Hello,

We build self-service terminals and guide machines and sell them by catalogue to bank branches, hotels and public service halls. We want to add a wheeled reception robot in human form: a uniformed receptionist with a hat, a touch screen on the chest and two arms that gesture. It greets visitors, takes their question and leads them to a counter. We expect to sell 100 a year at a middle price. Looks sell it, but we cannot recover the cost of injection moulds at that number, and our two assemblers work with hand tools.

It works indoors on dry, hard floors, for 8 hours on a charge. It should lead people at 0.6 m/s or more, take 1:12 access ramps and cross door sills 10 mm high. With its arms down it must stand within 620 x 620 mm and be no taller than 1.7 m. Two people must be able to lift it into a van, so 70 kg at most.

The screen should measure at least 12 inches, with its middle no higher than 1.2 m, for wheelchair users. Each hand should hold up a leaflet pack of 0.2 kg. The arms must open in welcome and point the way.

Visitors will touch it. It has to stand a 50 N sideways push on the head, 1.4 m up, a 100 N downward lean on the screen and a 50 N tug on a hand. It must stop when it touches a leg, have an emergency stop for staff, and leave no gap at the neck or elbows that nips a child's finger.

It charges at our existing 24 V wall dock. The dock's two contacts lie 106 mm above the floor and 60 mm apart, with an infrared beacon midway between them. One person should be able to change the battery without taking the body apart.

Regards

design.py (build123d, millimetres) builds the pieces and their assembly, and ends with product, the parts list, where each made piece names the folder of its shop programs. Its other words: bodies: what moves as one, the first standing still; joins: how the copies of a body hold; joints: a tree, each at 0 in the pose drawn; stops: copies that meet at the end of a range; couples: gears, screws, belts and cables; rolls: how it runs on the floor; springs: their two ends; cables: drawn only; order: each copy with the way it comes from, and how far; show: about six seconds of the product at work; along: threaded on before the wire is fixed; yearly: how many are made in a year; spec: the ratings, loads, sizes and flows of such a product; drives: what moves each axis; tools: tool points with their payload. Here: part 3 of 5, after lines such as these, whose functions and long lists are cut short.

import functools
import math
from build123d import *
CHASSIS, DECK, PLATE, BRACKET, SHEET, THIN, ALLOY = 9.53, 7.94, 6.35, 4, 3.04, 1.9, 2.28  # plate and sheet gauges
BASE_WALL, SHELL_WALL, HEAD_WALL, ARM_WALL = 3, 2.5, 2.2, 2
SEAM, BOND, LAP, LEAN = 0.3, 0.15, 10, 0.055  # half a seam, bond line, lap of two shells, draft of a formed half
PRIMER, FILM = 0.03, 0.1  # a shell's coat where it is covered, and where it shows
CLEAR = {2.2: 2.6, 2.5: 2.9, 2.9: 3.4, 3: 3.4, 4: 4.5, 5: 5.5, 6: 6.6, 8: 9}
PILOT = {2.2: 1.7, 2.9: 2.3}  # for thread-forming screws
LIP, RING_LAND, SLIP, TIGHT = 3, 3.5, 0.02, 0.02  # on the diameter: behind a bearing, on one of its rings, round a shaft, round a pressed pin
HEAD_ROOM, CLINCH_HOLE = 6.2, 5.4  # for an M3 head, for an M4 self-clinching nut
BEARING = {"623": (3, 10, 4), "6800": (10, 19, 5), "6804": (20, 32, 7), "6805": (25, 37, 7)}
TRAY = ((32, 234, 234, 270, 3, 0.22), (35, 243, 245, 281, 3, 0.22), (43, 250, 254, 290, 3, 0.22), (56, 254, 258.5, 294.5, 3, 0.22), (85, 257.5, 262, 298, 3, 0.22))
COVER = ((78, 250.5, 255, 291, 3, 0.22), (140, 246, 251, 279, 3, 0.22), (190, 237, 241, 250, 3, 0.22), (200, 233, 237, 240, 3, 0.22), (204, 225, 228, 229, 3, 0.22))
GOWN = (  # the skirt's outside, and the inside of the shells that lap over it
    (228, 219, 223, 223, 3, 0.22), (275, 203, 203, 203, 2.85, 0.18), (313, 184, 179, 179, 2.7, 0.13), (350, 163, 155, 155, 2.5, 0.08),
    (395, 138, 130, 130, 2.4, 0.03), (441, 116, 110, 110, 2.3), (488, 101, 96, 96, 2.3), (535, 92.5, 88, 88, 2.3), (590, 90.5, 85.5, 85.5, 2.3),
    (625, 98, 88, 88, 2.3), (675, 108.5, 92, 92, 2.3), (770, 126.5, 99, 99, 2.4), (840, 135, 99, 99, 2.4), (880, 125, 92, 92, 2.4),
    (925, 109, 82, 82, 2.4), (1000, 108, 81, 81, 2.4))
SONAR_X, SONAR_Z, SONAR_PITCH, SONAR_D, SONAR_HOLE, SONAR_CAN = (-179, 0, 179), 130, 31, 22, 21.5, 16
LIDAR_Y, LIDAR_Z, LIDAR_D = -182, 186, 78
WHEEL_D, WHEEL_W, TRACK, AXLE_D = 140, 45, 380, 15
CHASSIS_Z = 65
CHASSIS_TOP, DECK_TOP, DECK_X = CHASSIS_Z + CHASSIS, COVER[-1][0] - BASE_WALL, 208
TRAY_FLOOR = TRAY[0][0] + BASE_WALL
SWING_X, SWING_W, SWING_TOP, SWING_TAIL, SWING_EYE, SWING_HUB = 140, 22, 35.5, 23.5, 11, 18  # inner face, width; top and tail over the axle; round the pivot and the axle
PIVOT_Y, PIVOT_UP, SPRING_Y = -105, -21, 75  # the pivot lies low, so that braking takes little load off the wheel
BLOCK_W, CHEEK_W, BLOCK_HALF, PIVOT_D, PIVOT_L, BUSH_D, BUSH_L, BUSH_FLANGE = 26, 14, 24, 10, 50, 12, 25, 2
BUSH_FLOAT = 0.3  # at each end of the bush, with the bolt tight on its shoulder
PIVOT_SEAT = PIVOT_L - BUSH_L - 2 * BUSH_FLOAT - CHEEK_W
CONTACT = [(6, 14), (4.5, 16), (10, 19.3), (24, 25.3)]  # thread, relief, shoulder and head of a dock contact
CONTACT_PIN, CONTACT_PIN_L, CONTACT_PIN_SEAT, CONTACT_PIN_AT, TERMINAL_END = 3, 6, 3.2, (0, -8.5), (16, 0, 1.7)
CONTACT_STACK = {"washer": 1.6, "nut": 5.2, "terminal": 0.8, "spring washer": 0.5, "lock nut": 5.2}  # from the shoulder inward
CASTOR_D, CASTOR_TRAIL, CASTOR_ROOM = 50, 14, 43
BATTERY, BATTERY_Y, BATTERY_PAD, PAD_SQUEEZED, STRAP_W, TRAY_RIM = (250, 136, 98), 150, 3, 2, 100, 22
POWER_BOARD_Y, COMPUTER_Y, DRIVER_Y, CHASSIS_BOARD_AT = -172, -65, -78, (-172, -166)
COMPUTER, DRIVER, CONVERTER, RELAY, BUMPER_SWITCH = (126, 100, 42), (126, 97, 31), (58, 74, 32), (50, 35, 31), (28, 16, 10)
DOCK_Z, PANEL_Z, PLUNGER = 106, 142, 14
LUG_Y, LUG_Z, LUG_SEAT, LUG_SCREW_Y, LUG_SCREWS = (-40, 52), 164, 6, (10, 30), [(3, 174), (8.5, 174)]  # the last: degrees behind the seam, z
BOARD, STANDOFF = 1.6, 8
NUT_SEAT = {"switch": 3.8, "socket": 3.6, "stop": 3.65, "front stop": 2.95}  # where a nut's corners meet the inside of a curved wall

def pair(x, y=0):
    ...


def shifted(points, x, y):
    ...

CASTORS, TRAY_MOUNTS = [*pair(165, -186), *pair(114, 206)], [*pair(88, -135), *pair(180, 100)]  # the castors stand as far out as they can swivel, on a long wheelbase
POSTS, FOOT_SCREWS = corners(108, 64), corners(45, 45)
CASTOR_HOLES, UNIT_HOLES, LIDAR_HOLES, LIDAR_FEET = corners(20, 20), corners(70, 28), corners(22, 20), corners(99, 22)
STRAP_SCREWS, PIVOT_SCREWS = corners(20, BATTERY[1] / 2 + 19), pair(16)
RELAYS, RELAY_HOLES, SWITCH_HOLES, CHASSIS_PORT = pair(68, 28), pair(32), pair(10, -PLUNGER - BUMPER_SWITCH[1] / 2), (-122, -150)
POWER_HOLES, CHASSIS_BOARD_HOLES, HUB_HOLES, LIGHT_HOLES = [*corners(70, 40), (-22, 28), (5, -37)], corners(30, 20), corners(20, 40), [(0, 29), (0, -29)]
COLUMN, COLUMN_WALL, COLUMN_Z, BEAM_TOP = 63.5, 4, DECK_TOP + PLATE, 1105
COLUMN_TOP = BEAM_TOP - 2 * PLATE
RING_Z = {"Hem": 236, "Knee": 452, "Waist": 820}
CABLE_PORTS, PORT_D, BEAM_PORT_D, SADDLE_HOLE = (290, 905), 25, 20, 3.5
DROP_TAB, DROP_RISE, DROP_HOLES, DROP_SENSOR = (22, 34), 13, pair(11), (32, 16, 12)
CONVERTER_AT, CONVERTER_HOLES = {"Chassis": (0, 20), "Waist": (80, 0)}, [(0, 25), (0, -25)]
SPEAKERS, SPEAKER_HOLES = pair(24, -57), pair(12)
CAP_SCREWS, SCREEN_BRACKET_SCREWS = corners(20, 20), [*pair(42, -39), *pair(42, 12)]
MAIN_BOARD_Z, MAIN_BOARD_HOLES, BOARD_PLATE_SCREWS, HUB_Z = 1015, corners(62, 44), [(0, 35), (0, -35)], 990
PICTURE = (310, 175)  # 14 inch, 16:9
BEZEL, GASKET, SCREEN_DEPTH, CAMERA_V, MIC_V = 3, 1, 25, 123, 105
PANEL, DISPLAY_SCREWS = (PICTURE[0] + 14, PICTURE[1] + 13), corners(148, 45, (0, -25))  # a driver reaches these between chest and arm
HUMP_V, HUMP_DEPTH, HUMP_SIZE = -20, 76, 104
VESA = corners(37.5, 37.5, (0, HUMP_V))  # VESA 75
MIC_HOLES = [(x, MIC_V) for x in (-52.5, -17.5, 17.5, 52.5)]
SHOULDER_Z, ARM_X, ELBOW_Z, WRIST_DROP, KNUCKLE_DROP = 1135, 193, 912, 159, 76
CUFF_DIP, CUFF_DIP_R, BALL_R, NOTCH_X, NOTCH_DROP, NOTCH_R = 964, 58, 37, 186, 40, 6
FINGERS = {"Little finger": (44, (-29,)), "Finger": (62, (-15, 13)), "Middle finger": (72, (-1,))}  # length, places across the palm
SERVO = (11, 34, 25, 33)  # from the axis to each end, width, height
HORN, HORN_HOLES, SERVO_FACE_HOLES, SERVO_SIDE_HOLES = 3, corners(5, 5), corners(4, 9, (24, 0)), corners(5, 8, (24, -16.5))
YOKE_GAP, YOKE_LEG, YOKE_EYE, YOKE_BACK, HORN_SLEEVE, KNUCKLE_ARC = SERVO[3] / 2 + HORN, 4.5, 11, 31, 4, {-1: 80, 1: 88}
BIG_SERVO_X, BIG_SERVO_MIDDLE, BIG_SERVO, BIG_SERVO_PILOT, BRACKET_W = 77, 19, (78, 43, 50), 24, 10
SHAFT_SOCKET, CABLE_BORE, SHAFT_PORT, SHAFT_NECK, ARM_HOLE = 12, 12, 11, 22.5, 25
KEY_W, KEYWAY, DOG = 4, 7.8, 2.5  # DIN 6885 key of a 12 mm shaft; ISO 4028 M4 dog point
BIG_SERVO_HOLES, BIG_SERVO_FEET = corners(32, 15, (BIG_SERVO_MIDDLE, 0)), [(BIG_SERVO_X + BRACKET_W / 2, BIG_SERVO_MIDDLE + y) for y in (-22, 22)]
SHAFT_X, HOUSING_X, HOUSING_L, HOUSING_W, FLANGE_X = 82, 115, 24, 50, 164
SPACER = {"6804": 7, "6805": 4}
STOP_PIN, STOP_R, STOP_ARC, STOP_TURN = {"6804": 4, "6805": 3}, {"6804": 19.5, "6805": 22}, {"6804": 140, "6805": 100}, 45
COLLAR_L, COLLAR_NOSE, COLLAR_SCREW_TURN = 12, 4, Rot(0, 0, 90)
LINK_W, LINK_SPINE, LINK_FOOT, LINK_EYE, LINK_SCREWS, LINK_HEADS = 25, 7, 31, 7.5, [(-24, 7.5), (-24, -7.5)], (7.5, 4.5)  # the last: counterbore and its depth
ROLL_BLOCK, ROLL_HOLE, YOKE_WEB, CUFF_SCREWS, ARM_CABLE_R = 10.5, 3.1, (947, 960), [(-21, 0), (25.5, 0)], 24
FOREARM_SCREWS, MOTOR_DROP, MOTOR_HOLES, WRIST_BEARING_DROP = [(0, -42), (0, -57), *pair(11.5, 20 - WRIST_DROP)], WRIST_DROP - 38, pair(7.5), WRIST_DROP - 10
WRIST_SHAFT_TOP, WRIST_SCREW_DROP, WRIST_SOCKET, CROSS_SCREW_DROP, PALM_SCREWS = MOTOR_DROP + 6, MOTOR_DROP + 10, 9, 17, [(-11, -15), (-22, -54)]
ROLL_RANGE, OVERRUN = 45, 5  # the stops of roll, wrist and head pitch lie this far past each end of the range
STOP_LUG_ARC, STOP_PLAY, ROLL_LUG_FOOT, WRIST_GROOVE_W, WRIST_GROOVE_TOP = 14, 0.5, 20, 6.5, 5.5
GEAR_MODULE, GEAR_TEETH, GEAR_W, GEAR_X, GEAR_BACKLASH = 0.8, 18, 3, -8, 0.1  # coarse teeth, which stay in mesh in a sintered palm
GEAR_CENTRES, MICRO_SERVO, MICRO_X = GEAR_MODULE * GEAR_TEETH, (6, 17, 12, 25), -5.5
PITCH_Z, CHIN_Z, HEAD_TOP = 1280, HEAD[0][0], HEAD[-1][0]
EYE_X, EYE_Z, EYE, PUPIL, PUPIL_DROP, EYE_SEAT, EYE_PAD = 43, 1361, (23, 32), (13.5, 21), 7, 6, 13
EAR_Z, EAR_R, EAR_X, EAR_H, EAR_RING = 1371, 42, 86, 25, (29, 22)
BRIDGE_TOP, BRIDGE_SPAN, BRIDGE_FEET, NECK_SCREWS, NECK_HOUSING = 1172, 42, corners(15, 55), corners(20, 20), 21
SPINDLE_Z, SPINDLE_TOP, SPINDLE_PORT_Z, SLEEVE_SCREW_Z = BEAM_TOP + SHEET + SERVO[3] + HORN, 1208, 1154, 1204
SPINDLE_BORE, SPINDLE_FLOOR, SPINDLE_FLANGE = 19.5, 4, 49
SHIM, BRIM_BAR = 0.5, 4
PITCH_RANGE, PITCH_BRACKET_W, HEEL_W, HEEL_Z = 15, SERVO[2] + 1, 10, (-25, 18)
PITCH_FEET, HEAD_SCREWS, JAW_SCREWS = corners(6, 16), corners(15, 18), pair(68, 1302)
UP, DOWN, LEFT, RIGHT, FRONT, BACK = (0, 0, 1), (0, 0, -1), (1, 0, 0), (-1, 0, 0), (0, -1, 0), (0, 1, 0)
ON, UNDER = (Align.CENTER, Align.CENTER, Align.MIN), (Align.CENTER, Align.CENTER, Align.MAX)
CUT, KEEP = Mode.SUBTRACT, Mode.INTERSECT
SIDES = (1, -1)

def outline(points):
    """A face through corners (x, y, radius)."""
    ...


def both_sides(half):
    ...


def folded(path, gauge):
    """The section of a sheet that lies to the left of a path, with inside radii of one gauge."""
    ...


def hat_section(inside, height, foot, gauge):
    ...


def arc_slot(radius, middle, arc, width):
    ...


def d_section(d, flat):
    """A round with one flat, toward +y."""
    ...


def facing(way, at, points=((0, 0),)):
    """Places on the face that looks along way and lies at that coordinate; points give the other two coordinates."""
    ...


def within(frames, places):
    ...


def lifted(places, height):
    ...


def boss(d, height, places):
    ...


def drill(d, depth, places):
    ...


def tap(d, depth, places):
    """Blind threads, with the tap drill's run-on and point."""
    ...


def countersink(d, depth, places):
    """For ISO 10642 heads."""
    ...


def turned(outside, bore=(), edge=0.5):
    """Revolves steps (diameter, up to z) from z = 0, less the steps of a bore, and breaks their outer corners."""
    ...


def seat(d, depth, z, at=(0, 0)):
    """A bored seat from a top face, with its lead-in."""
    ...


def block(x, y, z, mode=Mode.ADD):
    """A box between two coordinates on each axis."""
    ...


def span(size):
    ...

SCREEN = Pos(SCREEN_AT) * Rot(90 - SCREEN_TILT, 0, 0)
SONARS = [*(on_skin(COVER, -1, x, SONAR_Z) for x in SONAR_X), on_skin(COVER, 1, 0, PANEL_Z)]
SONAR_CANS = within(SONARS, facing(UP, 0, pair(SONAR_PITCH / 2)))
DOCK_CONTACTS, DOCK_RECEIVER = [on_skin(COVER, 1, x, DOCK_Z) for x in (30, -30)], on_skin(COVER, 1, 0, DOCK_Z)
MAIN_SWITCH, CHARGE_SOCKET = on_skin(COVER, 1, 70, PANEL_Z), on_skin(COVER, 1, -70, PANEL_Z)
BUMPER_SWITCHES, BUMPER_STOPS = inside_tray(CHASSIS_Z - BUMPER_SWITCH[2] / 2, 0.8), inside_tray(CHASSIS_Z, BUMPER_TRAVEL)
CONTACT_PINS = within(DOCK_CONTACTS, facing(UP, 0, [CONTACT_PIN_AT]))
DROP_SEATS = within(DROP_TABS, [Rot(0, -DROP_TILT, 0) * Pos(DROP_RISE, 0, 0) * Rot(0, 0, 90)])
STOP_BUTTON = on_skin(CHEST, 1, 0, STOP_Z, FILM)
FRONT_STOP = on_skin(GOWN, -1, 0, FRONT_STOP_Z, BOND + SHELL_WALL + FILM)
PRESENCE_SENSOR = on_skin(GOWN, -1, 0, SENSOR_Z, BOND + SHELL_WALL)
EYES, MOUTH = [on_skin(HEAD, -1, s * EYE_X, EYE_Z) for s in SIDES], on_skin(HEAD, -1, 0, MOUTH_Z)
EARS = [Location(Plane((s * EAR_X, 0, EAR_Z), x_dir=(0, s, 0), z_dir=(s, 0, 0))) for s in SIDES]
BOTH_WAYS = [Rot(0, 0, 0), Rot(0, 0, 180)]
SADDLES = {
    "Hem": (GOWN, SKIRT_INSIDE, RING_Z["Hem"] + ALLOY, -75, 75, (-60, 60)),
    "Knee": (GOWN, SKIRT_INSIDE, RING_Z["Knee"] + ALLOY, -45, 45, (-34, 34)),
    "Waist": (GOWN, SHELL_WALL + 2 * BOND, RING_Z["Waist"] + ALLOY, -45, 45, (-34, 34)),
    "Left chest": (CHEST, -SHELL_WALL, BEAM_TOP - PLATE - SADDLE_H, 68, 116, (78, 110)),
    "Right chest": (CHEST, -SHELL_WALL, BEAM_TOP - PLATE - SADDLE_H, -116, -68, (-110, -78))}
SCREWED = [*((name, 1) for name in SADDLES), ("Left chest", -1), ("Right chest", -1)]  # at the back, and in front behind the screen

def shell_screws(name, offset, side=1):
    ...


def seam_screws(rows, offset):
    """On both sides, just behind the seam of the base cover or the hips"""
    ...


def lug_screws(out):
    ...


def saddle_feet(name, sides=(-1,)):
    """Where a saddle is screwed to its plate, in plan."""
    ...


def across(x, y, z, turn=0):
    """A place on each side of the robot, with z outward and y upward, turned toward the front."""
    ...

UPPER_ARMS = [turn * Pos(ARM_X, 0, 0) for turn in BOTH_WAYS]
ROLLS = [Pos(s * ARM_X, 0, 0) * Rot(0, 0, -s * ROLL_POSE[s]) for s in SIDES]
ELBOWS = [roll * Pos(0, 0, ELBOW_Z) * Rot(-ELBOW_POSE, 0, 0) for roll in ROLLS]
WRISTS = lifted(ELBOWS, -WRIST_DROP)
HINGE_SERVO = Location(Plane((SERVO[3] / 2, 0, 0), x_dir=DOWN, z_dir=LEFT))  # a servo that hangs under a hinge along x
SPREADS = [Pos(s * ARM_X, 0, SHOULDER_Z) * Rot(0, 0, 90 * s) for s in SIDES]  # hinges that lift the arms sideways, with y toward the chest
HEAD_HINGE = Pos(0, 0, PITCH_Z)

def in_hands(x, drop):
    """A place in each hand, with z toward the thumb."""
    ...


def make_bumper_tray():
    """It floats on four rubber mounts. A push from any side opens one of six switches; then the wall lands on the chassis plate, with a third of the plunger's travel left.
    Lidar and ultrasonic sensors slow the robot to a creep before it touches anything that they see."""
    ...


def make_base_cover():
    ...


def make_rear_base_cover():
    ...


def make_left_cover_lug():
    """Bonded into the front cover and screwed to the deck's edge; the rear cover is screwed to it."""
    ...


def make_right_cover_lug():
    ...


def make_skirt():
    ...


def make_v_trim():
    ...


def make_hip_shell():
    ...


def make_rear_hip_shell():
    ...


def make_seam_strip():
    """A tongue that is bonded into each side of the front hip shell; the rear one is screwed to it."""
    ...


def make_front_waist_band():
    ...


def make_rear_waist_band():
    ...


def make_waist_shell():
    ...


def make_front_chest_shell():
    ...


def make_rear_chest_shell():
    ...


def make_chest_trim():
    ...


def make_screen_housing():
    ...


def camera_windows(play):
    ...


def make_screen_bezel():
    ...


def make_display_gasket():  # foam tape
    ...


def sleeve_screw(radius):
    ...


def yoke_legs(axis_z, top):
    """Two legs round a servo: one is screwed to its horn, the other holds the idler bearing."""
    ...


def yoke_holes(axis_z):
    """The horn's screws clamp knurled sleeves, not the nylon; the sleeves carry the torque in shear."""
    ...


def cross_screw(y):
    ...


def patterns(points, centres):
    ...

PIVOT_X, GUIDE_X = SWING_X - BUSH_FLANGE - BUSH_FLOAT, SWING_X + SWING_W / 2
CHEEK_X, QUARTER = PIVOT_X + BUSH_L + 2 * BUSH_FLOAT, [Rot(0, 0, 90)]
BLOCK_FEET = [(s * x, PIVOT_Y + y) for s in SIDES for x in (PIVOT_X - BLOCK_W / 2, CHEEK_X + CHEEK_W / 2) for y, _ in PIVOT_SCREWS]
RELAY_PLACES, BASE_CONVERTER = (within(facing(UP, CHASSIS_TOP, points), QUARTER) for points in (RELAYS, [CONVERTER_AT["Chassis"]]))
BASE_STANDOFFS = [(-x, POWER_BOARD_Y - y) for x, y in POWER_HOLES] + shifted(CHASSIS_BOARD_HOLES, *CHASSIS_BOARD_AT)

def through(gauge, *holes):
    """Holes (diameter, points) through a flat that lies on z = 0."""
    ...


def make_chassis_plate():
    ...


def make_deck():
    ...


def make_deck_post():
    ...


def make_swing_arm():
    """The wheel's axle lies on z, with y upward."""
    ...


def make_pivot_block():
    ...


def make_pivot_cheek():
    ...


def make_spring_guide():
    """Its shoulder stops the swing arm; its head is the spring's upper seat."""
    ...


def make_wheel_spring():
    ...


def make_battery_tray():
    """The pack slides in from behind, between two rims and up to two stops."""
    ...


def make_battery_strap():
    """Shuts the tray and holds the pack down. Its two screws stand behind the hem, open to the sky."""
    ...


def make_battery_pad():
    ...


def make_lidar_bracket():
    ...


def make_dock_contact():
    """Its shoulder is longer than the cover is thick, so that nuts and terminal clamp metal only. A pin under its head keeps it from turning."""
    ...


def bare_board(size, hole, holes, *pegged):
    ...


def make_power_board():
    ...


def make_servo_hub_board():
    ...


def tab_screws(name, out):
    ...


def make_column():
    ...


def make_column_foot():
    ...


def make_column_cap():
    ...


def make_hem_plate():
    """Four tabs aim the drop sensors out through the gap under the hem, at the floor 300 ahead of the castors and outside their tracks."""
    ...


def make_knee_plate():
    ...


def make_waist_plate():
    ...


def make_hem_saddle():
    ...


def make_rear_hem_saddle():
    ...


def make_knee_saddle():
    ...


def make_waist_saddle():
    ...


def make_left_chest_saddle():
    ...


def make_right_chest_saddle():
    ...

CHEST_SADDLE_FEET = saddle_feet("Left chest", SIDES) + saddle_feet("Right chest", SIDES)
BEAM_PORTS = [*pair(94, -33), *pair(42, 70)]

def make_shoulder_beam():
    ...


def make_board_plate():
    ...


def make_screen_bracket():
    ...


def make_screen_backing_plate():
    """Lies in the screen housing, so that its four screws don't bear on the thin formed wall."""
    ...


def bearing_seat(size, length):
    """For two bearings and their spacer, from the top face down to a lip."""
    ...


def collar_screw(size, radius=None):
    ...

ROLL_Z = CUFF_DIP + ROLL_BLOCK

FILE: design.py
def make_roll_block():
    """Drawn as it is milled: its top face looks down in the arm."""
    _, outer, width = BEARING["6804"]
    with BuildPart() as piece:
        half = [(-LINK_FOOT, 14, 4), (-14, 14, 8), (-8.5, 19.5, 10), (8.5, 19.5, 10), (14, 14, 8), (33, 14, 4)]  # the elbow's lead swings round its belly
        extrude(outline([(x, -y, r) for x, y, r in half] + half[::-1]), ROLL_BLOCK)
        seat(outer, width, ROLL_BLOCK)
        through(ROLL_BLOCK, (outer - LIP, [(0, 0)]), (ROLL_HOLE, SERVO_FACE_HOLES), (3, CUFF_SCREWS), (CLEAR[4], LINK_SCREWS))
        drill(*LINK_HEADS, facing(UP, ROLL_BLOCK, LINK_SCREWS))
        drill(HEAD_ROOM, 3.5, facing(UP, ROLL_BLOCK, SERVO_FACE_HOLES))
    return piece.part


def make_roll_hub():
    bore, _, width = BEARING["6804"]
    shoulder = 2 + CUFF_DIP - YOKE_WEB[1]
    with BuildPart() as hub:
        turned([(6, 2), (bore + RING_LAND, shoulder), (bore, shoulder + width)], edge=0.3)
        through(shoulder + width, (CLEAR[2.5], HORN_HOLES))
    return hub.part


def make_forearm_link():
    back, foot = SERVO[2] / 2 + ALLOY, -MOTOR_DROP - ALLOY
    with BuildPart() as link:
        extrude(Plane.YZ * folded([(-10, foot), (back, foot), (back, -13)], ALLOY), 12.5, both=True)
        drill(CLEAR[3], ALLOY, facing(BACK, back, [(z + SERVO[3] / 2, -x) for x, z in SERVO_SIDE_HOLES]))
        drill(3.8, ALLOY, facing(BACK, back, FOREARM_SCREWS[:2]))
        drill(7.2, ALLOY, facing(DOWN, foot))
        drill(CLEAR[2.5], ALLOY, facing(DOWN, foot, MOTOR_HOLES))
    return link.part


WRIST_SHAFT_END = WRIST_DROP + 25


def make_wrist_shaft():
    length, shoulder = WRIST_SHAFT_END - WRIST_SHAFT_TOP, WRIST_SHAFT_END - WRIST_BEARING_DROP
    with BuildPart() as shaft:
        turned([(9.5, shoulder - 7), (10, shoulder), (12, length)], [(0, length - WRIST_SOCKET), (4, length)], 0.3)
        drill(3, 6, facing(FRONT, -6, [(0, WRIST_SHAFT_END - WRIST_SCREW_DROP)]))
        drill(3, 12, within([Pos(0, 0, WRIST_SHAFT_END - WRIST_DROP)], cross_screw(6)))
    return shaft.part


def make_finger_gear():
    """Involute teeth of 20 degrees; the flat in the bore carries the torque."""
    pitch = GEAR_CENTRES / 2
    base, tip, bottom = pitch * math.cos(math.radians(20)), pitch + GEAR_MODULE, pitch - 1.25 * GEAR_MODULE
    involute = lambda r: math.sqrt(max(r / base, 1) ** 2 - 1) - math.acos(min(base / r, 1))
    half = lambda r: (math.pi * GEAR_MODULE / 2 - GEAR_BACKLASH) / (2 * pitch) + involute(pitch) - involute(r)
    flank = lambda k, way, r: (r * math.cos(math.tau * k / GEAR_TEETH + way * half(r)), r * math.sin(math.tau * k / GEAR_TEETH + way * half(r)))
    with BuildPart() as gear:
        with BuildSketch():
            with BuildLine():
                for k in range(GEAR_TEETH):
                    for way in SIDES:
                        ThreePointArc(*(flank(k, way, r) for r in (bottom, pitch, tip)))
                    Line(flank(k, -1, tip), flank(k, 1, tip))
                    Line(flank(k, 1, bottom), flank(k + 1, -1, bottom))
            make_face()
            add(d_section(4, 0.5), mode=CUT)
        extrude(amount=GEAR_W)
    return gear.part


# ================================================================ insides of the neck and head
def make_neck_bridge():
    """Carries the neck's housing and keeps its bearings in; the stop pin runs in its slot."""
    top = BRIDGE_TOP - BEAM_TOP - SHIM
    with BuildPart() as bridge:
        extrude(Plane.YZ * hat_section(BRIDGE_SPAN - SHEET, top - SHEET, 63, SHEET), HOUSING_W / 2, both=True)
        for s in SIDES:  # waisted legs let the shoulder servos slide out of their shafts
            extrude(Plane.XZ * outline([(s * x, z, r) for x, z, r in ((15, -1, 0), (30, -1, 0), (30, top - 12, 0), (15, top - 12, 3))]), BRIDGE_SPAN + 5, both=True, mode=CUT)
        through(SHEET, (5.5, BRIDGE_FEET))
        drill(BEARING["6805"][1] - 4, SHEET, facing(UP, top))
        countersink(3, SHEET, facing(DOWN, top - SHEET, NECK_SCREWS))  # driven from below, as the spindle's flange overhangs the housing
        extrude(Pos(0, 0, top) * arc_slot(STOP_R["6805"], 90, STOP_ARC["6805"], STOP_PIN["6805"] + 0.8), SHEET, dir=DOWN, mode=CUT)
    return bridge.part


def make_neck_housing():
    with BuildPart() as housing:
        with BuildSketch():
            RectangleRounded(HOUSING_W - 2, HOUSING_W - 2, 5)
        extrude(amount=NECK_HOUSING)
        bearing_seat("6805", NECK_HOUSING)
        tap(3, 8, facing(UP, NECK_HOUSING, NECK_SCREWS))
    return housing.part


def make_neck_spindle():
    bore, _, width = BEARING["6805"]
    top = SPINDLE_TOP - SPINDLE_Z
    with BuildPart() as spindle:
        turned([(bore, BRIDGE_TOP + 2 * width + SPACER["6805"] - SPINDLE_Z), (bore + RING_LAND, top - 8), (SPINDLE_FLANGE, top)], [(0, SPINDLE_FLOOR), (SPINDLE_BORE, top)])
        through(SPINDLE_FLOOR, (CLEAR[2.5], HORN_HOLES))
        drill(3, 8, facing(UP, top, PITCH_FEET))
        drill(SHAFT_PORT, bore / 2, facing(FRONT, -bore / 2, [(0, SPINDLE_PORT_Z - SPINDLE_Z)]))
        drill(DOG, bore / 2, within([Pos(0, 0, BRIDGE_TOP - COLLAR_L - SPINDLE_Z)], collar_screw("6805", bore / 2)))
        drill(3, 16, within([Pos(0, 0, -SPINDLE_Z)], sleeve_screw(SPINDLE_FLANGE / 2)))
    return spindle.part


def make_pitch_bracket():
    """Two of these hold the servo by both faces, so that a push on the head's side pulls one and presses the other."""
    back, rise = -SERVO[3] / 2 - SHEET, PITCH_Z - SPINDLE_TOP
    with BuildPart() as bracket:
        extrude(outline([(-11.5, -21.5, 4), (-0.5, -21.5, 2), (-0.5, 21.5, 2), (-11.5, 21.5, 4)]), SHEET)
        extrude(Plane.XZ * folded([(back, rise - 15), (back, 0), (-10, 0)], SHEET), PITCH_BRACKET_W / 2, both=True)
        through(SHEET, (CLEAR[3], PITCH_FEET), (16, [(0, 0)]))
        drill(CLEAR[3], SHEET, facing(RIGHT, back, [(y, rise - x) for x, y in SERVO_FACE_HOLES]))
    return bracket.part


def make_head_frame():
    """Its yoke turns on the pitch servo; the head's halves and the hat are screwed to its table."""
    wide, top, edge = YOKE_GAP + YOKE_LEG, HEAD_TOP - 3 - PITCH_Z, PITCH_BRACKET_W / 2
    with BuildPart() as heels:  # at each end of the nod, two of them land flat on the edges of the pitch brackets
        side, back = Rot(PITCH_RANGE + OVERRUN, 0, 0) * Location(Plane.YZ.offset(wide)), edge + HEEL_W
        heel = outline([(edge, HEEL_Z[0], 0), (back, HEEL_Z[0], 6), (back, 0, 20), (edge + HEEL_W / 2, HEEL_Z[1], 0), (edge, HEEL_Z[1], 0)])
        web = outline([(0, 0, 0), (0, 1 - YOKE_EYE, 0), (edge, 1 - YOKE_EYE, 0), (edge, HEEL_Z[1], 0)])
        extrude(side * heel, YOKE_LEG + HORN - STOP_PLAY, dir=RIGHT)
        extrude(side * web, YOKE_LEG, dir=RIGHT)
        mirror(about=Plane.XZ)
        mirror(about=Plane.YZ)
    with BuildPart() as frame:
        yoke_legs(0, 20)
        add(heels.part)
        block(span(2 * wide), span(2 * YOKE_EYE), (19, 24))
        block(span(2 * wide), span(3), (24, top))
        for x in (-15, 15):
            extrude(Plane.YZ.offset(x) * outline(both_sides([(YOKE_EYE, 24, 0), (20, top - 4, 0)])), 1.5, both=True)
        block(span(2 * wide), span(44), (top - 4, top))
        boss(7, 12, facing(DOWN, top, HEAD_SCREWS))
        drill(PILOT[2.9], 10, facing(UP, top, HEAD_SCREWS))
        yoke_holes(0)
    return frame.part


# ================================================================ standard parts and bought units
HEADS = {  # across, high, key
    "ISO4762": {2.5: (4.5, 2.5, 2), 3: (5.5, 3, 2.5), 4: (7, 4, 3), 5: (8.5, 5, 4), 6: (10, 6, 5), 8: (13, 8, 6)},
    "ISO7380": {3: (5.7, 1.65, 2), 4: (7.6, 2.2, 2.5), 6: (10.5, 3.3, 4)},
    "ISO10642": {3: (6.72, 1.86, 2), 6: (13.44, 3.72, 4)},
    "ISO4026": {3: (3, 0, 1.5), 6: (6, 0, 3)},
    "TAPPING": {2.2: (4.2, 1.8, 1.5), 2.9: (5.5, 2.4, 2)}}


def socket(key, top, depth):
    with BuildSketch(Plane.XY.offset(top)) as sketch:
        RegularPolygon(key / 2, 6, major_radius=False)
    extrude(sketch.sketch, -depth, mode=CUT)


@functools.cache
def screw(standard, d, length):
    wide, high, key = HEADS[standard][d]
    with BuildPart() as piece:
        Cylinder(d / 2, length, align=UNDER)
        if standard == "ISO10642":
            Cone(d / 2, wide / 2, high, align=UNDER)
        elif high:
            Cylinder(wide / 2, high, align=ON)
            fillet(piece.edges().sort_by(Axis.Z)[-1], high * (0.1 if standard == "ISO4762" else 0.6))
        socket(key, 0 if standard == "ISO10642" else high, 0.6 * key)
    return piece.part


def nut(key, high, d):
    with BuildPart() as piece:
        with BuildSketch():
            RegularPolygon(key / 2, 6, major_radius=False)
            Circle(d / 2, mode=CUT)
        extrude(amount=high)
    return piece.part


def hex_spacer(key, length, d):
    with BuildPart() as piece:
        with BuildSketch():
            RegularPolygon(key / 2, 6, major_radius=False)
        extrude(amount=length)
        Cylinder(d / 2, 5, align=UNDER)
        drill(d, 7, facing(UP, length))
    return piece.part


def stack(*steps, bore=0):
    """A round bought part of steps (diameter, from z, to z)."""
    with BuildPart() as piece:
        for d, low, high in steps:
            boss(d, high - low, facing(UP, low))
        if bore:
            Cylinder(bore / 2, 400, mode=CUT)
    return piece.part


def inner_ring(size):
    bore, outer, width = BEARING[size]
    return stack((bore + 0.32 * (outer - bore), 0, width), bore=bore)


def outer_ring(size):
    bore, outer, width = BEARING[size]
    with BuildPart() as piece:
        turned([(outer, width)], [(outer - 0.3 * (outer - bore), 0.3), (bore + 0.32 * (outer - bore) + 0.04, width - 0.3), (outer - 0.3 * (outer - bore), width)], 0)
    return piece.part


def d_shaft(d, low, high):
    with BuildPart() as piece:
        extrude(Pos(0, 0, low) * d_section(d - 0.02, 0.49), high - low, dir=UP)
    return piece.part


def case(size, d=4, holes=(), fins=0):
    """A boxed unit on z = 0, with tapped holes underneath."""
    with BuildPart() as piece:
        Box(*size, align=ON)
        fillet(piece.edges().filter_by(Axis.Z), 3)
        for k in range(fins):
            x = (k - (fins - 1) / 2) * 8
            block((x - 2.5, x + 2.5), span(size[1]), (size[2] - 7, size[2]), CUT)
        if holes:
            drill(d, 8, facing(DOWN, 0, holes))
    return piece.part

def module(size, holes, *parts):
    """A bought circuit board, with its chips and sockets as boxes (x, y, length, width, height)."""
    with BuildPart() as piece:
        add(bare_board(size, 3.2, holes))
        for x, y, *box in parts:
            with Locations((x, y, BOARD)):
                Box(*box, align=ON)
    return piece.part


def battery():
    with BuildPart() as piece:
        Box(*BATTERY, align=ON)
        fillet(piece.edges(), 3)
    return piece.part


def flanged(size, holes, fins=0):
    """A boxed unit on a plate with screw holes at both ends."""
    with BuildPart() as piece:
        add(case(size, fins=fins))
        Box(size[0] + 24, size[1], 3, align=ON)
        through(3, (CLEAR[4], holes))
    return piece.part


def rubber_mount():
    with BuildPart() as piece:
        add(stack((4, -8, 0), (15, 0, CHASSIS_Z - TRAY_FLOOR)))
        drill(4, 7, facing(UP, CHASSIS_Z - TRAY_FLOOR))
    return piece.part


def bumper_switch():
    """It hangs under z = 0, with its plunger's tip at y = 0."""
    long, wide, high = BUMPER_SWITCH
    with BuildPart() as piece:
        block(span(long), (-PLUNGER - wide, -PLUNGER), (-high, 0))
        boss(4, PLUNGER, facing(FRONT, 0, [(0, -high / 2)]))
        drill(CLEAR[3], high, facing(UP, 0, SWITCH_HOLES))
    return piece.part


def ring_terminal():
    """DIN 46234 6-1, with its barrel toward +x."""
    gauge = CONTACT_STACK["terminal"]
    with BuildPart() as piece:
        Cylinder(5.5, gauge, align=ON)
        block((0, TERMINAL_END[0] - 4), span(3), (0, gauge))
        boss(2 * TERMINAL_END[2], 5, facing(RIGHT, TERMINAL_END[0], [TERMINAL_END[1:]]))
        through(gauge, (6.5, [(0, 0)]))
    return piece.part


def presence_sensor():
    with BuildPart() as piece:
        add(knob((12, -16, 0), (21, 0, 4)))
        drill(7, 1.5, facing(UP, 4))  # its window
    return piece.part


def dog_screw():
    with BuildPart() as piece:
        add(stack((DOG - 0.05, -8, -6), (4, -6, 0)))
        socket(2, 0, 2)
    return piece.part


def keyed_output():
    start = SHAFT_X - BIG_SERVO_X
    with BuildPart() as piece:
        add(stack((CABLE_BORE - 0.04, -9.9, start + 10)))
        block((0, KEYWAY - 0.3), span(KEY_W), (start, start + 10))
    return piece.part


def cable_bush(radius):
    return stack((SHAFT_PORT - 0.1, radius - 4.5, radius), bore=9.7)


def hub_stator():
    """Axle and wound stator, from the swing arm's inner face outward."""
    inner = (TRACK - WHEEL_W) / 2 - SWING_X
    with BuildPart() as piece:
        add(d_shaft(AXLE_D, 1, SWING_W))
        add(stack((12, -10, 1), (20, SWING_W, inner + WHEEL_W - 4), (96, inner + 9, inner + WHEEL_W - 9)))
    return piece.part


def hub_rotor():
    with BuildPart() as piece:
        turned([(112, WHEEL_W)], [(20.06, 8), (97, WHEEL_W - 8), (20.06, WHEEL_W - 3.9), (0, WHEEL_W)], 0)
    return piece.part


def tyre():
    with BuildPart() as piece:
        revolve(Plane.XZ * outline([(56, 0, 0), (WHEEL_D / 2, 0, 7), (WHEEL_D / 2, WHEEL_W, 7), (56, WHEEL_W, 0)]), Axis.Z)
    return piece.part


def pivot_bolt():
    with BuildPart() as piece:
        add(stack((8, -13, 0), (PIVOT_D - 0.03, 0, PIVOT_L), (16, PIVOT_L, PIVOT_L + 7)))
        socket(5, PIVOT_L + 7, 4)
    return piece.part


def castor_plate():
    with BuildPart() as piece:
        with BuildSketch():
            RectangleRounded(54, 54, 5)
        extrude(amount=-2.5)
        add(stack((32, -8, -2.5), (10, -12, -8), (18, -14, -12)))
        drill(CLEAR[6], 2.5, facing(UP, 0, CASTOR_HOLES))
    return piece.part


def castor_fork():
    axle = CASTOR_D / 2 - CHASSIS_Z
    with BuildPart() as piece:
        add(stack((36, -11.95, -8.05), bore=10.06))
        for x in (-13, 11):
            extrude(Plane.YZ.offset(x) * outline([(-12, -11, 0), (CASTOR_TRAIL - 5, axle - 7, 5), (CASTOR_TRAIL + 10, axle - 7, 5), (12, -11, 0)]), 2)
        boss(6, 28, facing(LEFT, -14, [(CASTOR_TRAIL, axle)]))
    return piece.part


def castor_wheel():
    with BuildPart() as piece:
        revolve(Plane.XZ * outline([(3.03, -10.8, 0), (CASTOR_D / 2, -10.8, 5), (CASTOR_D / 2, 10.8, 5), (3.03, 10.8, 0)]), Axis.Z)
    return piece.part


def lidar():
    with BuildPart() as piece:
        turned([(LIDAR_D, 22), (LIDAR_D - 3, 24), (LIDAR_D, 41)], edge=1)
        drill(3, 8, facing(DOWN, 0, LIDAR_HOLES))
    return piece.part


def sonar():
    with BuildPart() as piece:
        block(span(58), span(26), (-19, -8))
        boss(SONAR_CAN, 8, facing(UP, -8, pair(SONAR_PITCH / 2)))
        fillet(piece.edges().group_by(Axis.Z)[-1], 1.5)
    return piece.part


def sonar_sleeve():
    with BuildPart() as piece:
        turned([(SONAR_D, 8)], [(SONAR_CAN - 0.4, 8)])
    return piece.part


def drop_sensor():
    """It looks along -z."""
    with BuildPart() as piece:
        Box(*DROP_SENSOR, align=UNDER)
        drill(9, 1, facing(DOWN, -DROP_SENSOR[2], pair(6)))
        drill(3, 6, facing(UP, 0, DROP_HOLES))
    return piece.part


def loudspeaker():
    with BuildPart() as piece:
        add(case((44, 34, 60), 4, SPEAKER_HOLES))
        with Locations(*facing(FRONT, -17, [(0, 39)])):
            Cone(7, 18, 5, align=UNDER, mode=CUT)
    return piece.part


def knob(*steps):
    """A panel part whose last step is a rounded head."""
    with BuildPart() as piece:
        add(stack(*steps))
        fillet(piece.edges().sort_by(Axis.Z)[-1], 0.7 * (steps[-1][2] - steps[-1][1]))
    return piece.part


SERVO_THREADS = [
    *facing(UP, 0, SERVO_FACE_HOLES), *facing(DOWN, -SERVO[3], SERVO_FACE_HOLES), *facing(BACK, SERVO[2] / 2, SERVO_SIDE_HOLES), *facing(DOWN, -SERVO[3] - HORN)]


def servo():
    short, long, wide, high = SERVO
    with BuildPart() as piece:
        block((-short, long), span(wide), (-high, 0))
        fillet(piece.edges().filter_by(Axis.Z), 3)
        boss(5, HORN, facing(DOWN, -high))
        drill(18.06, 4, facing(UP, 0))
        drill(3, 6.5, SERVO_THREADS)
    return piece.part


def servo_horn():
    with BuildPart() as piece:
        add(stack((18, -3.95, 0.5), (22, 0.5, HORN)))
        drill(2.5, 6.5, facing(UP, HORN, HORN_HOLES))
    return piece.part


def shoulder_servo():
    with BuildPart() as piece:
        with Locations((BIG_SERVO_MIDDLE, 0)):
            Box(*BIG_SERVO, align=UNDER)
        fillet(piece.edges().filter_by(Axis.Z), 4)
        boss(BIG_SERVO_PILOT - SLIP, 3, facing(UP, 0))
        drill(CABLE_BORE + SLIP, 13, facing(UP, 3))
        drill(4, 9, facing(UP, 0, BIG_SERVO_HOLES))
    return piece.part


def wrist_motor():
    with BuildPart() as piece:
        add(stack((20, -55, 0), (7, 0, 1.5)))
        drill(4.04, 7.5, facing(UP, 1.5))
        drill(2.5, 5, facing(UP, 0, MOTOR_HOLES))
    return piece.part


def finger_servo():
    short, long, wide, high = MICRO_SERVO
    with BuildPart() as piece:
        block(span(wide), (-short, long), (0, high))
        drill(4.04, 5, facing(DOWN, 0))
    return piece.part


DISPLAY_FEET = SHELL_WALL + STANDOFF - SCREEN_DEPTH


def display():
    with BuildPart() as piece:
        with BuildSketch():
            RectangleRounded(*PICTURE, 1.5)
        extrude(amount=-BEZEL - GASKET)
        block(span(PANEL[0]), span(PANEL[1]), (-BEZEL - 6, -BEZEL - GASKET))
        block(span(110), (-50, 20), (-BEZEL - 14, -BEZEL - 6))
        boss(8, -DISPLAY_FEET - BEZEL - 6, facing(UP, DISPLAY_FEET, DISPLAY_SCREWS))
        drill(3, 6, facing(DOWN, DISPLAY_FEET, DISPLAY_SCREWS))
    return piece.part


def microphone_array():
    """Its sound tubes reach through the bezel."""
    with BuildPart() as piece:
        block(span(115), (MIC_V - 4, MIC_V + 4), (-BEZEL - 4, -BEZEL - 3))
        boss(6, 3, facing(DOWN, -BEZEL, MIC_HOLES))
        boss(1.9, BEZEL, facing(UP, -BEZEL, MIC_HOLES))
    return piece.part


def grommet(hole, wall):
    return stack((hole + 4, -wall - 1.5, -wall), (hole, -wall, 0), (hole + 4, 0, 1.5), bore=hole - 4)


def depth_camera():
    with BuildPart() as piece:
        extrude(camera_windows(0), -BEZEL)
        block(span(124), (CAMERA_V - 7, CAMERA_V + 7), (-BEZEL - 12, -BEZEL))
    return piece.part


# ================================================================ assembly
SCREWS = {
    "Castor screw": ("ISO7380", 6, 10), "Chassis screw": ("ISO4762", 6, 20), "Axle set screw": ("ISO4026", 6, 10), "Deck screw": ("ISO10642", 6, 16),
    "Base screw": ("ISO4762", 4, 10), "Cover screw": ("ISO7380", 4, 8), "Board screw": ("ISO7380", 3, 6), "Column screw": ("ISO4762", 8, 12),
    "Plate screw": ("ISO7380", 4, 8), "Saddle screw": ("TAPPING", 2.9, 13), "Shell screw": ("ISO7380", 4, 10), "Beam screw": ("ISO4762", 6, 16),
    "Housing screw": ("ISO4762", 5, 16), "Bracket screw": ("ISO4762", 5, 10), "Servo bracket screw": ("ISO4762", 4, 16), "Shoulder servo screw": ("ISO4762", 4, 16),
    "Sunk screw": ("ISO10642", 3, 10), "Flange screw": ("ISO7380", 4, 12), "Link screw": ("ISO4762", 4, 16), "Arm screw": ("ISO7380", 3, 8),
    "Roll servo screw": ("ISO4762", 3, 12), "Roll hub screw": ("ISO4762", 2.5, 25), "Horn screw": ("ISO4762", 2.5, 10), "Wrist motor screw": ("ISO4762", 2.5, 6),
    "Wrist set screw": ("ISO4026", 3, 4), "Idler screw": ("ISO4762", 3, 10), "Arm shell screw": ("TAPPING", 2.9, 13), "Yaw servo screw": ("ISO4762", 3, 8),
    "Neck housing screw": ("ISO10642", 3, 10), "Neck screw": ("ISO7380", 3, 8), "Sleeve screw": ("ISO4762", 3, 12), "Head screw": ("TAPPING", 2.9, 13),
    "Light board screw": ("TAPPING", 2.2, 6.5), "Screen screw": ("ISO7380", 4, 12), "Cross screw": ("ISO4762", 3, 12), "Bridge screw": ("ISO4762", 4, 10),
    "Display screw": ("ISO7380", 3, 8), "Guide screw": ("ISO4762", 5, 16), "Converter screw": ("ISO4762", 4, 16), "Switch screw": ("ISO4762", 3, 16), "Lug screw": ("ISO4762", 4, 12),
    "Spread servo screw": ("ISO10642", 3, 12), "Yaw plate screw": ("ISO4762", 4, 8)}


def copies(piece, places):
    return [place * piece for place in places]


def screws(name, *places):
    return copies(screw(*SCREWS[name]), [place for some in places for place in some])


def alongside(x, width, y, z):
    """Places for a piece of that width on both sides of the robot, both with z toward the left."""
    return [Location(Plane((at, y, z), x_dir=BACK, z_dir=LEFT)) for at in (x, -x - width)]


def two_sides(points):
    return [(s * x, y) for s in SIDES for x, y in points]


AXLE_Z, PIVOT_Z, BEAM_Z = WHEEL_D / 2, WHEEL_D / 2 + PIVOT_UP, BEAM_TOP - PLATE
CASTOR_PLACES, WHEELS = facing(UP, CHASSIS_Z, CASTORS), across((TRACK - WHEEL_W) / 2, 0, AXLE_Z)
POWER_PLACE, BATTERY_PLACE = Pos(0, POWER_BOARD_Y, CHASSIS_TOP + STANDOFF) * Rot(0, 0, 180), Pos(0, BATTERY_Y, CHASSIS_TOP + THIN)
COMPUTER_PLACE, DRIVER_PLACE = Pos(0, COMPUTER_Y, CHASSIS_TOP), Pos(0, DRIVER_Y, DECK_TOP - DECK) * Rot(180, 0, 0)
DROP_SENSORS = within([Pos(0, 0, RING_Z["Hem"])], DROP_SEATS)
HUB_PLACE = Pos(0, -COLUMN / 2 - STANDOFF, HUB_Z) * Rot(90, 0, 0)
BOARD_PLATE = Pos(0, COLUMN / 2, MAIN_BOARD_Z) * Rot(-90, 0, 0)
STANDOFFS = facing(UP, CHASSIS_TOP, BASE_STANDOFFS) + within([HUB_PLACE], facing(UP, -STANDOFF, HUB_HOLES)) + within([BOARD_PLATE], facing(UP, SHEET, MAIN_BOARD_HOLES))
SHOULDER_SERVOS = [Location(Plane((s * BIG_SERVO_X, 0, SHOULDER_Z), x_dir=BACK, z_dir=(s, 0, 0))) for s in SIDES]
SHOULDER_SHAFTS, SHOULDER_COLLARS = within(across(SHAFT_X, 0, SHOULDER_Z, STOP_TURN), QUARTER), across(HOUSING_X - COLLAR_L, 0, SHOULDER_Z, STOP_TURN)
SHOULDER_BEARINGS = within(across(HOUSING_X, 0, SHOULDER_Z), [Pos(0, 0, z) for z in (7 + SPACER["6804"], 0)])
YAW_SERVO, NECK_COLLAR = Pos(0, 0, SPINDLE_Z - HORN) * Rot(0, 0, 90), Pos(0, 0, BRIDGE_TOP - COLLAR_L)
NECK_BEARINGS = [Pos(0, 0, BRIDGE_TOP + z) for z in (7 + SPACER["6805"], 0)]
HINGE_SERVOS, HINGE_HORNS = (within([*elbows, HEAD_HINGE, *SPREADS], [HINGE_SERVO]) for elbows in (ELBOWS, lifted(ROLLS, ELBOW_Z)))
JOINT_SERVOS = [*lifted(UPPER_ARMS, ROLL_Z), YAW_SERVO, *HINGE_SERVOS]
JOINT_SERVOS[:2] = within(JOINT_SERVOS[:2], [Rot(180, 0, 0)])
LINKS = within(UPPER_ARMS, [Location(Plane((0, LINK_W / 2, SHOULDER_Z), x_dir=DOWN, z_dir=FRONT))])
IDLERS = within(HINGE_SERVOS, facing(DOWN, -SERVO[3] - HORN))
WRIST_MOTORS, WRIST_BEARINGS = within(ELBOWS, [Pos(0, 0, -MOTOR_DROP) * Rot(180, 0, 0)]), lifted(ELBOWS, -WRIST_BEARING_DROP - 5)
FINGER_SERVOS, HALF_TOOTH = in_hands(MICRO_X, KNUCKLE_DROP - GEAR_CENTRES), [Rot(0, 0, 180 / GEAR_TEETH)]
LIGHTS = within(lifted(EYES, -EYE_PAD) + lifted(EARS, EAR_H - 12), [Pos(0, 0, -BOARD)])


def on_contacts(name):
    """Where that part of the stack lies on each dock contact, with z inward and x away from the other contact."""
    depth = CONTACT[2][1] - CONTACT[1][1] + sum(list(CONTACT_STACK.values())[:list(CONTACT_STACK).index(name)])
    return [place * Location(Plane((0, 0, -depth), x_dir=(-s, 0, 0), z_dir=DOWN)) for place, s in zip(DOCK_CONTACTS, SIDES)]


def finger_places(name):
    return [wrist * Pos(s * x, 0, -KNUCKLE_DROP) for wrist, s in zip(WRISTS, SIDES) for x in FINGERS[name][1]]


if __name__ == "__main__":
    assembly = Compound(children=[
        Pos(0, 0, CHASSIS_Z) * make_chassis_plate(),  # Chassis plate-1
        *copies(castor_plate(), CASTOR_PLACES),  # Castor plate
        *copies(castor_fork(), CASTOR_PLACES),  # Castor fork
        *copies(castor_wheel(), within(CASTOR_PLACES, facing(LEFT, 0, [(CASTOR_TRAIL, CASTOR_D / 2 - CHASSIS_Z)]))),  # Castor wheel
        *screws("Castor screw", facing(DOWN, CHASSIS_Z - 2.5, patterns(CASTOR_HOLES, CASTORS))),  # Castor screw
        *copies(make_pivot_block(), across(PIVOT_X - BLOCK_W, PIVOT_Y, PIVOT_Z)),  # Pivot block
        *copies(make_pivot_cheek(), across(CHEEK_X, PIVOT_Y, PIVOT_Z)),  # Pivot cheek
        *copies(make_swing_arm(), alongside(SWING_X, SWING_W, 0, AXLE_Z)),  # Swing arm
        *copies(stack((18, 0, BUSH_FLANGE), (BUSH_D, 0, BUSH_L), bore=PIVOT_D + SLIP), across(PIVOT_X + BUSH_FLOAT, PIVOT_Y, PIVOT_Z)),  # Pivot bush
        *copies(pivot_bolt(), across(PIVOT_X - PIVOT_SEAT, PIVOT_Y, PIVOT_Z)),  # Pivot bolt
        *copies(hub_stator(), across(SWING_X, 0, AXLE_Z, 180)),  # Hub motor stator
        *copies(hub_rotor(), WHEELS),  # Hub motor rotor
        *copies(tyre(), WHEELS),  # Tyre
        *copies(stack((24, 0, 2.5), bore=13), across(SWING_X - 2.5, 0, AXLE_Z)),  # Axle washer
        *copies(nut(18, 6, 12), across(SWING_X - 8.5, 0, AXLE_Z)),  # Axle nut
        *screws("Axle set screw", facing(DOWN, AXLE_Z - AXLE_D / 2 - 9.5, pair(GUIDE_X))),  # Axle set screw
        *copies(make_spring_guide(), facing(UP, CHASSIS_TOP, pair(GUIDE_X, SPRING_Y))),  # Spring guide
        *copies(make_wheel_spring(), facing(UP, AXLE_Z + SWING_TOP, pair(GUIDE_X, SPRING_Y))),  # Wheel spring
        *copies(make_deck_post(), facing(UP, CHASSIS_TOP, POSTS)),  # Deck post
        *screws("Chassis screw", facing(UP, CHASSIS_TOP, BLOCK_FEET), facing(DOWN, CHASSIS_Z, POSTS)),  # Chassis screw
        *screws("Guide screw", facing(DOWN, CHASSIS_Z, pair(GUIDE_X, SPRING_Y))),  # Guide screw
        BATTERY_PLACE * Pos(0, 0, -THIN) * make_battery_tray(),  # Battery tray-1
        BATTERY_PLACE * battery(),  # Battery-1
        BATTERY_PLACE * Pos(0, 0, BATTERY[2] + PAD_SQUEEZED - BATTERY_PAD) * make_battery_pad(),  # Battery pad-1
        BATTERY_PLACE * make_battery_strap(),  # Battery strap-1
        DRIVER_PLACE * flanged(DRIVER, UNIT_HOLES, 13),  # Wheel driver-1
        COMPUTER_PLACE * flanged(COMPUTER, UNIT_HOLES, 13),  # Navigation computer-1
        *copies(flanged(RELAY, RELAY_HOLES), RELAY_PLACES),  # Brake relay
        Pos(0, LIDAR_Y, CHASSIS_TOP) * make_lidar_bracket(),  # Lidar bracket-1
        Pos(0, LIDAR_Y, LIDAR_Z) * lidar(),  # Lidar-1
        *screws("Base screw", within([BATTERY_PLACE], facing(UP, 0, STRAP_SCREWS[:2]) + facing(UP, SHEET, STRAP_SCREWS[2:])), within(RELAY_PLACES, facing(UP, 3, RELAY_HOLES)),
                within([COMPUTER_PLACE, DRIVER_PLACE], facing(UP, 3, UNIT_HOLES)), facing(UP, CHASSIS_TOP + ALLOY, shifted(LIDAR_FEET, 0, LIDAR_Y))),  # Base screw
        *screws("Converter screw", within(BASE_CONVERTER, facing(DOWN, -CHASSIS, CONVERTER_HOLES))),  # Converter screw
        *copies(drop_sensor(), DROP_SENSORS),  # Drop sensor
        *copies(bumper_switch(), BUMPER_SWITCHES),  # Bumper switch
        *screws("Switch screw", within(BUMPER_SWITCHES, facing(DOWN, -BUMPER_SWITCH[2], SWITCH_HOLES))),  # Switch screw
        Pos(*CHASSIS_PORT, CHASSIS_TOP) * grommet(BEAM_PORT_D, CHASSIS),  # Chassis grommet-1
        *copies(hex_spacer(5.5, STANDOFF, 3), STANDOFFS + within([SCREEN], facing(DOWN, DISPLAY_FEET, DISPLAY_SCREWS))),  # Standoff
        POWER_PLACE * make_power_board(),  # Power board-1
        Pos(*CHASSIS_BOARD_AT, CHASSIS_TOP + STANDOFF) * module((70, 50), CHASSIS_BOARD_HOLES, (0, 0, 12, 12, 2), (0, 18, 46, 7, 8), (0, -18, 46, 7, 8)),  # Chassis controller-1
        HUB_PLACE * make_servo_hub_board(),  # Servo hub board-1
        BOARD_PLATE * make_board_plate(),  # Board plate-1
        BOARD_PLATE * Pos(0, 0, SHEET + STANDOFF) * module((135, 98), MAIN_BOARD_HOLES, (0, 0, 44, 44, 10), (0, 42, 104, 14, 13), (0, -42, 104, 14, 13)),  # Interaction computer-1
        *screws("Board screw", lifted(STANDOFFS, STANDOFF + BOARD), facing(DOWN, LIDAR_Z - ALLOY, shifted(LIDAR_HOLES, 0, LIDAR_Y)),
                within(DROP_SENSORS, facing(UP, ALLOY, DROP_HOLES))),  # Board screw
        Pos(0, 0, DECK_TOP - DECK) * make_deck(),  # Deck-1
        *screws("Deck screw", facing(UP, DECK_TOP, POSTS)),  # Deck screw
        *copies(rubber_mount(), facing(DOWN, CHASSIS_Z, TRAY_MOUNTS)),  # Tray mount
        make_bumper_tray(),  # Bumper tray-1
        make_base_cover(),  # Base cover-1
        make_rear_base_cover(),  # Rear base cover-1
        make_left_cover_lug(),  # Left cover lug-1
        make_right_cover_lug(),  # Right cover lug-1
        *screws("Lug screw", lug_screws(LUG_SEAT)),  # Lug screw
        *screws("Cover screw", facing(DOWN, TRAY[0][0], TRAY_MOUNTS)),  # Cover screw
        *copies(sonar_sleeve(), lifted(SONAR_CANS, -8)),  # Transducer sleeve
        DOCK_RECEIVER * Pos(0, 0, BOND) * knob((12, -16, 0), (18, 0, 2)),  # Dock receiver-1
        *copies(sonar(), SONARS),  # Ultrasonic sensor
        *copies(make_dock_contact(), lifted(DOCK_CONTACTS, -CONTACT[2][1])),  # Dock contact
        *copies(stack((CONTACT_PIN, 0, CONTACT_PIN_L)), lifted(CONTACT_PINS, -CONTACT_PIN_L / 2)),  # Contact pin
        *copies(stack((18, 0, CONTACT_STACK["washer"]), bore=6.4), on_contacts("washer")),  # Contact washer
        *copies(nut(10, CONTACT_STACK["nut"], 6), on_contacts("nut") + on_contacts("lock nut")),  # Contact nut
        *copies(ring_terminal(), on_contacts("terminal")),  # Ring terminal
        *copies(stack((12, 0, CONTACT_STACK["spring washer"]), bore=6.4), on_contacts("spring washer")),  # Spring washer
        MAIN_SWITCH * Pos(0, 0, -0.1) * knob((19, -26, 0), (23, 0, 3)),  # Main switch-1
        MAIN_SWITCH * Pos(0, 0, -NUT_SEAT["switch"] - 3) * nut(22, 3, 19),  # Switch nut-1
        CHARGE_SOCKET * Pos(0, 0, -0.07) * stack((16, -16, 0), (20, 0, 3), bore=9),  # Charge socket-1
        CHARGE_SOCKET * Pos(0, 0, -NUT_SEAT["socket"] - 3) * nut(19, 3, 16),  # Socket nut-1
        Pos(0, 0, DECK_TOP) * make_column_foot(),  # Column foot-1
        make_column(),  # Column-1
        Pos(0, 0, COLUMN_TOP) * make_column_cap(),  # Column cap-1
        *copies(grommet(PORT_D, COLUMN_WALL), within(BOTH_WAYS, facing(FRONT, -COLUMN / 2, [(0, z) for z in CABLE_PORTS]))),  # Column grommet
        *screws("Column screw", facing(UP, COLUMN_Z, FOOT_SCREWS)),  # Column screw
        Pos(0, 0, RING_Z["Hem"]) * make_hem_plate(),  # Hem plate-1
        Pos(0, 0, RING_Z["Knee"]) * make_knee_plate(),  # Knee plate-1
        Pos(0, 0, RING_Z["Waist"]) * make_waist_plate(),  # Waist plate-1
        *copies(case(CONVERTER, 4, CONVERTER_HOLES, 6), [*BASE_CONVERTER, Pos(*CONVERTER_AT["Waist"], RING_Z["Waist"] + ALLOY)]),  # Converter
        *copies(loudspeaker(), facing(UP, RING_Z["Waist"] + ALLOY, SPEAKERS)),  # Loudspeaker
        *screws("Plate screw", *(tab_screws(name, ALLOY) for name in RING_Z), facing(DOWN, RING_Z["Waist"], shifted(CONVERTER_HOLES, *CONVERTER_AT["Waist"])),
                facing(DOWN, RING_Z["Waist"], patterns(SPEAKER_HOLES, SPEAKERS)), within([BOARD_PLATE], facing(UP, SHEET, BOARD_PLATE_SCREWS))),  # Plate screw
        make_hem_saddle(),  # Hem saddle-1
        make_rear_hem_saddle(),  # Rear hem saddle-1
        *copies(make_knee_saddle(), BOTH_WAYS),  # Knee saddle
        *copies(make_waist_saddle(), BOTH_WAYS),  # Waist saddle
        *copies(make_left_chest_saddle(), BOTH_WAYS),  # Left chest saddle
        *copies(make_right_chest_saddle(), BOTH_WAYS),  # Right chest saddle
        *screws("Saddle screw", *(facing(DOWN, z, saddle_feet(name, (-1, 1))) for name, z in RING_Z.items()), facing(UP, BEAM_TOP, CHEST_SADDLE_FEET)),  # Saddle screw
        *copies(stack((5, -6, 0), bore=4), [place for name, side in SCREWED for place in shell_screws(name, SADDLES[name][1] - 0.2, side)]
                + seam_screws(GOWN, -0.2) + seam_screws(COVER, -BASE_WALL - BOND - 0.2)),  # Insert
        *screws("Shell screw", *(shell_screws(name, SADDLES[name][1] + SHELL_WALL + FILM, side) for name, side in SCREWED),
                seam_screws(GOWN, BOND + SHELL_WALL + FILM), seam_screws(COVER, FILM)),  # Shell screw
        make_skirt(),  # Skirt-1
        *copies(make_v_trim(), BOTH_WAYS),  # V trim
        *copies(presence_sensor(), within(BOTH_WAYS, lifted([PRESENCE_SENSOR], BOND))),  # Presence sensor
        make_hip_shell(),  # Hip shell-1
        BOTH_WAYS[1] * make_rear_hip_shell(),  # Rear hip shell-1
        *copies(make_seam_strip(), BOTH_WAYS),  # Seam strip
        make_front_waist_band(),  # Front waist band-1
        make_rear_waist_band(),  # Rear waist band-1
        *copies(make_waist_shell(), BOTH_WAYS),  # Waist shell
        make_front_chest_shell(),  # Front chest shell-1
        make_rear_chest_shell(),  # Rear chest shell-1

        *copies(make_chest_trim(), BOTH_WAYS),  # Chest trim
        *copies(knob((22, -24, 0), (30, 0, 6), (20, 6, 15), (40, 15, 27)), [STOP_BUTTON, FRONT_STOP]),  # Emergency stop button
        *copies(nut(26, 4, 22), [STOP_BUTTON * Pos(0, 0, -NUT_SEAT["stop"] - FILM - 4), FRONT_STOP * Pos(0, 0, -NUT_SEAT["front stop"] - FILM - 4)]),  # Stop button nut
        Pos(0, 0, BEAM_Z) * make_shoulder_beam(),  # Shoulder beam-1
        *copies(grommet(BEAM_PORT_D, PLATE), facing(UP, BEAM_TOP, BEAM_PORTS)),  # Beam grommet
        *screws("Beam screw", facing(UP, BEAM_TOP, CAP_SCREWS)),  # Beam screw
        make_screen_bracket(),  # Screen bracket-1
        *screws("Bracket screw", facing(DOWN, BEAM_Z - BRACKET, SCREEN_BRACKET_SCREWS)),  # Bracket screw
        *copies(stack((CLINCH_HOLE, -0.9, 0), (7.9, 0, 2), bore=4), within([SCREEN], facing(DOWN, -HUMP_DEPTH - PRIMER - BRACKET, VESA))),  # Clinch nut
        SCREEN * make_screen_housing(),  # Screen housing-1
        SCREEN * Pos(0, HUMP_V, SHELL_WALL - HUMP_DEPTH) * make_screen_backing_plate(),  # Screen backing plate-1
        *screws("Screen screw", within([SCREEN], facing(UP, SHELL_WALL - HUMP_DEPTH + THIN, VESA))),  # Screen screw
        SCREEN * Pos(0, 0, -BEZEL) * make_screen_bezel(),  # Screen bezel-1
        SCREEN * Pos(0, 0, -BEZEL - GASKET) * make_display_gasket(),  # Display gasket-1
        SCREEN * display(),  # Touch display-1
        *screws("Display screw", within([SCREEN], facing(DOWN, -SCREEN_DEPTH - FILM, DISPLAY_SCREWS))),  # Display screw
        SCREEN * depth_camera(),  # Depth camera-1
        SCREEN * microphone_array(),  # Microphone array-1
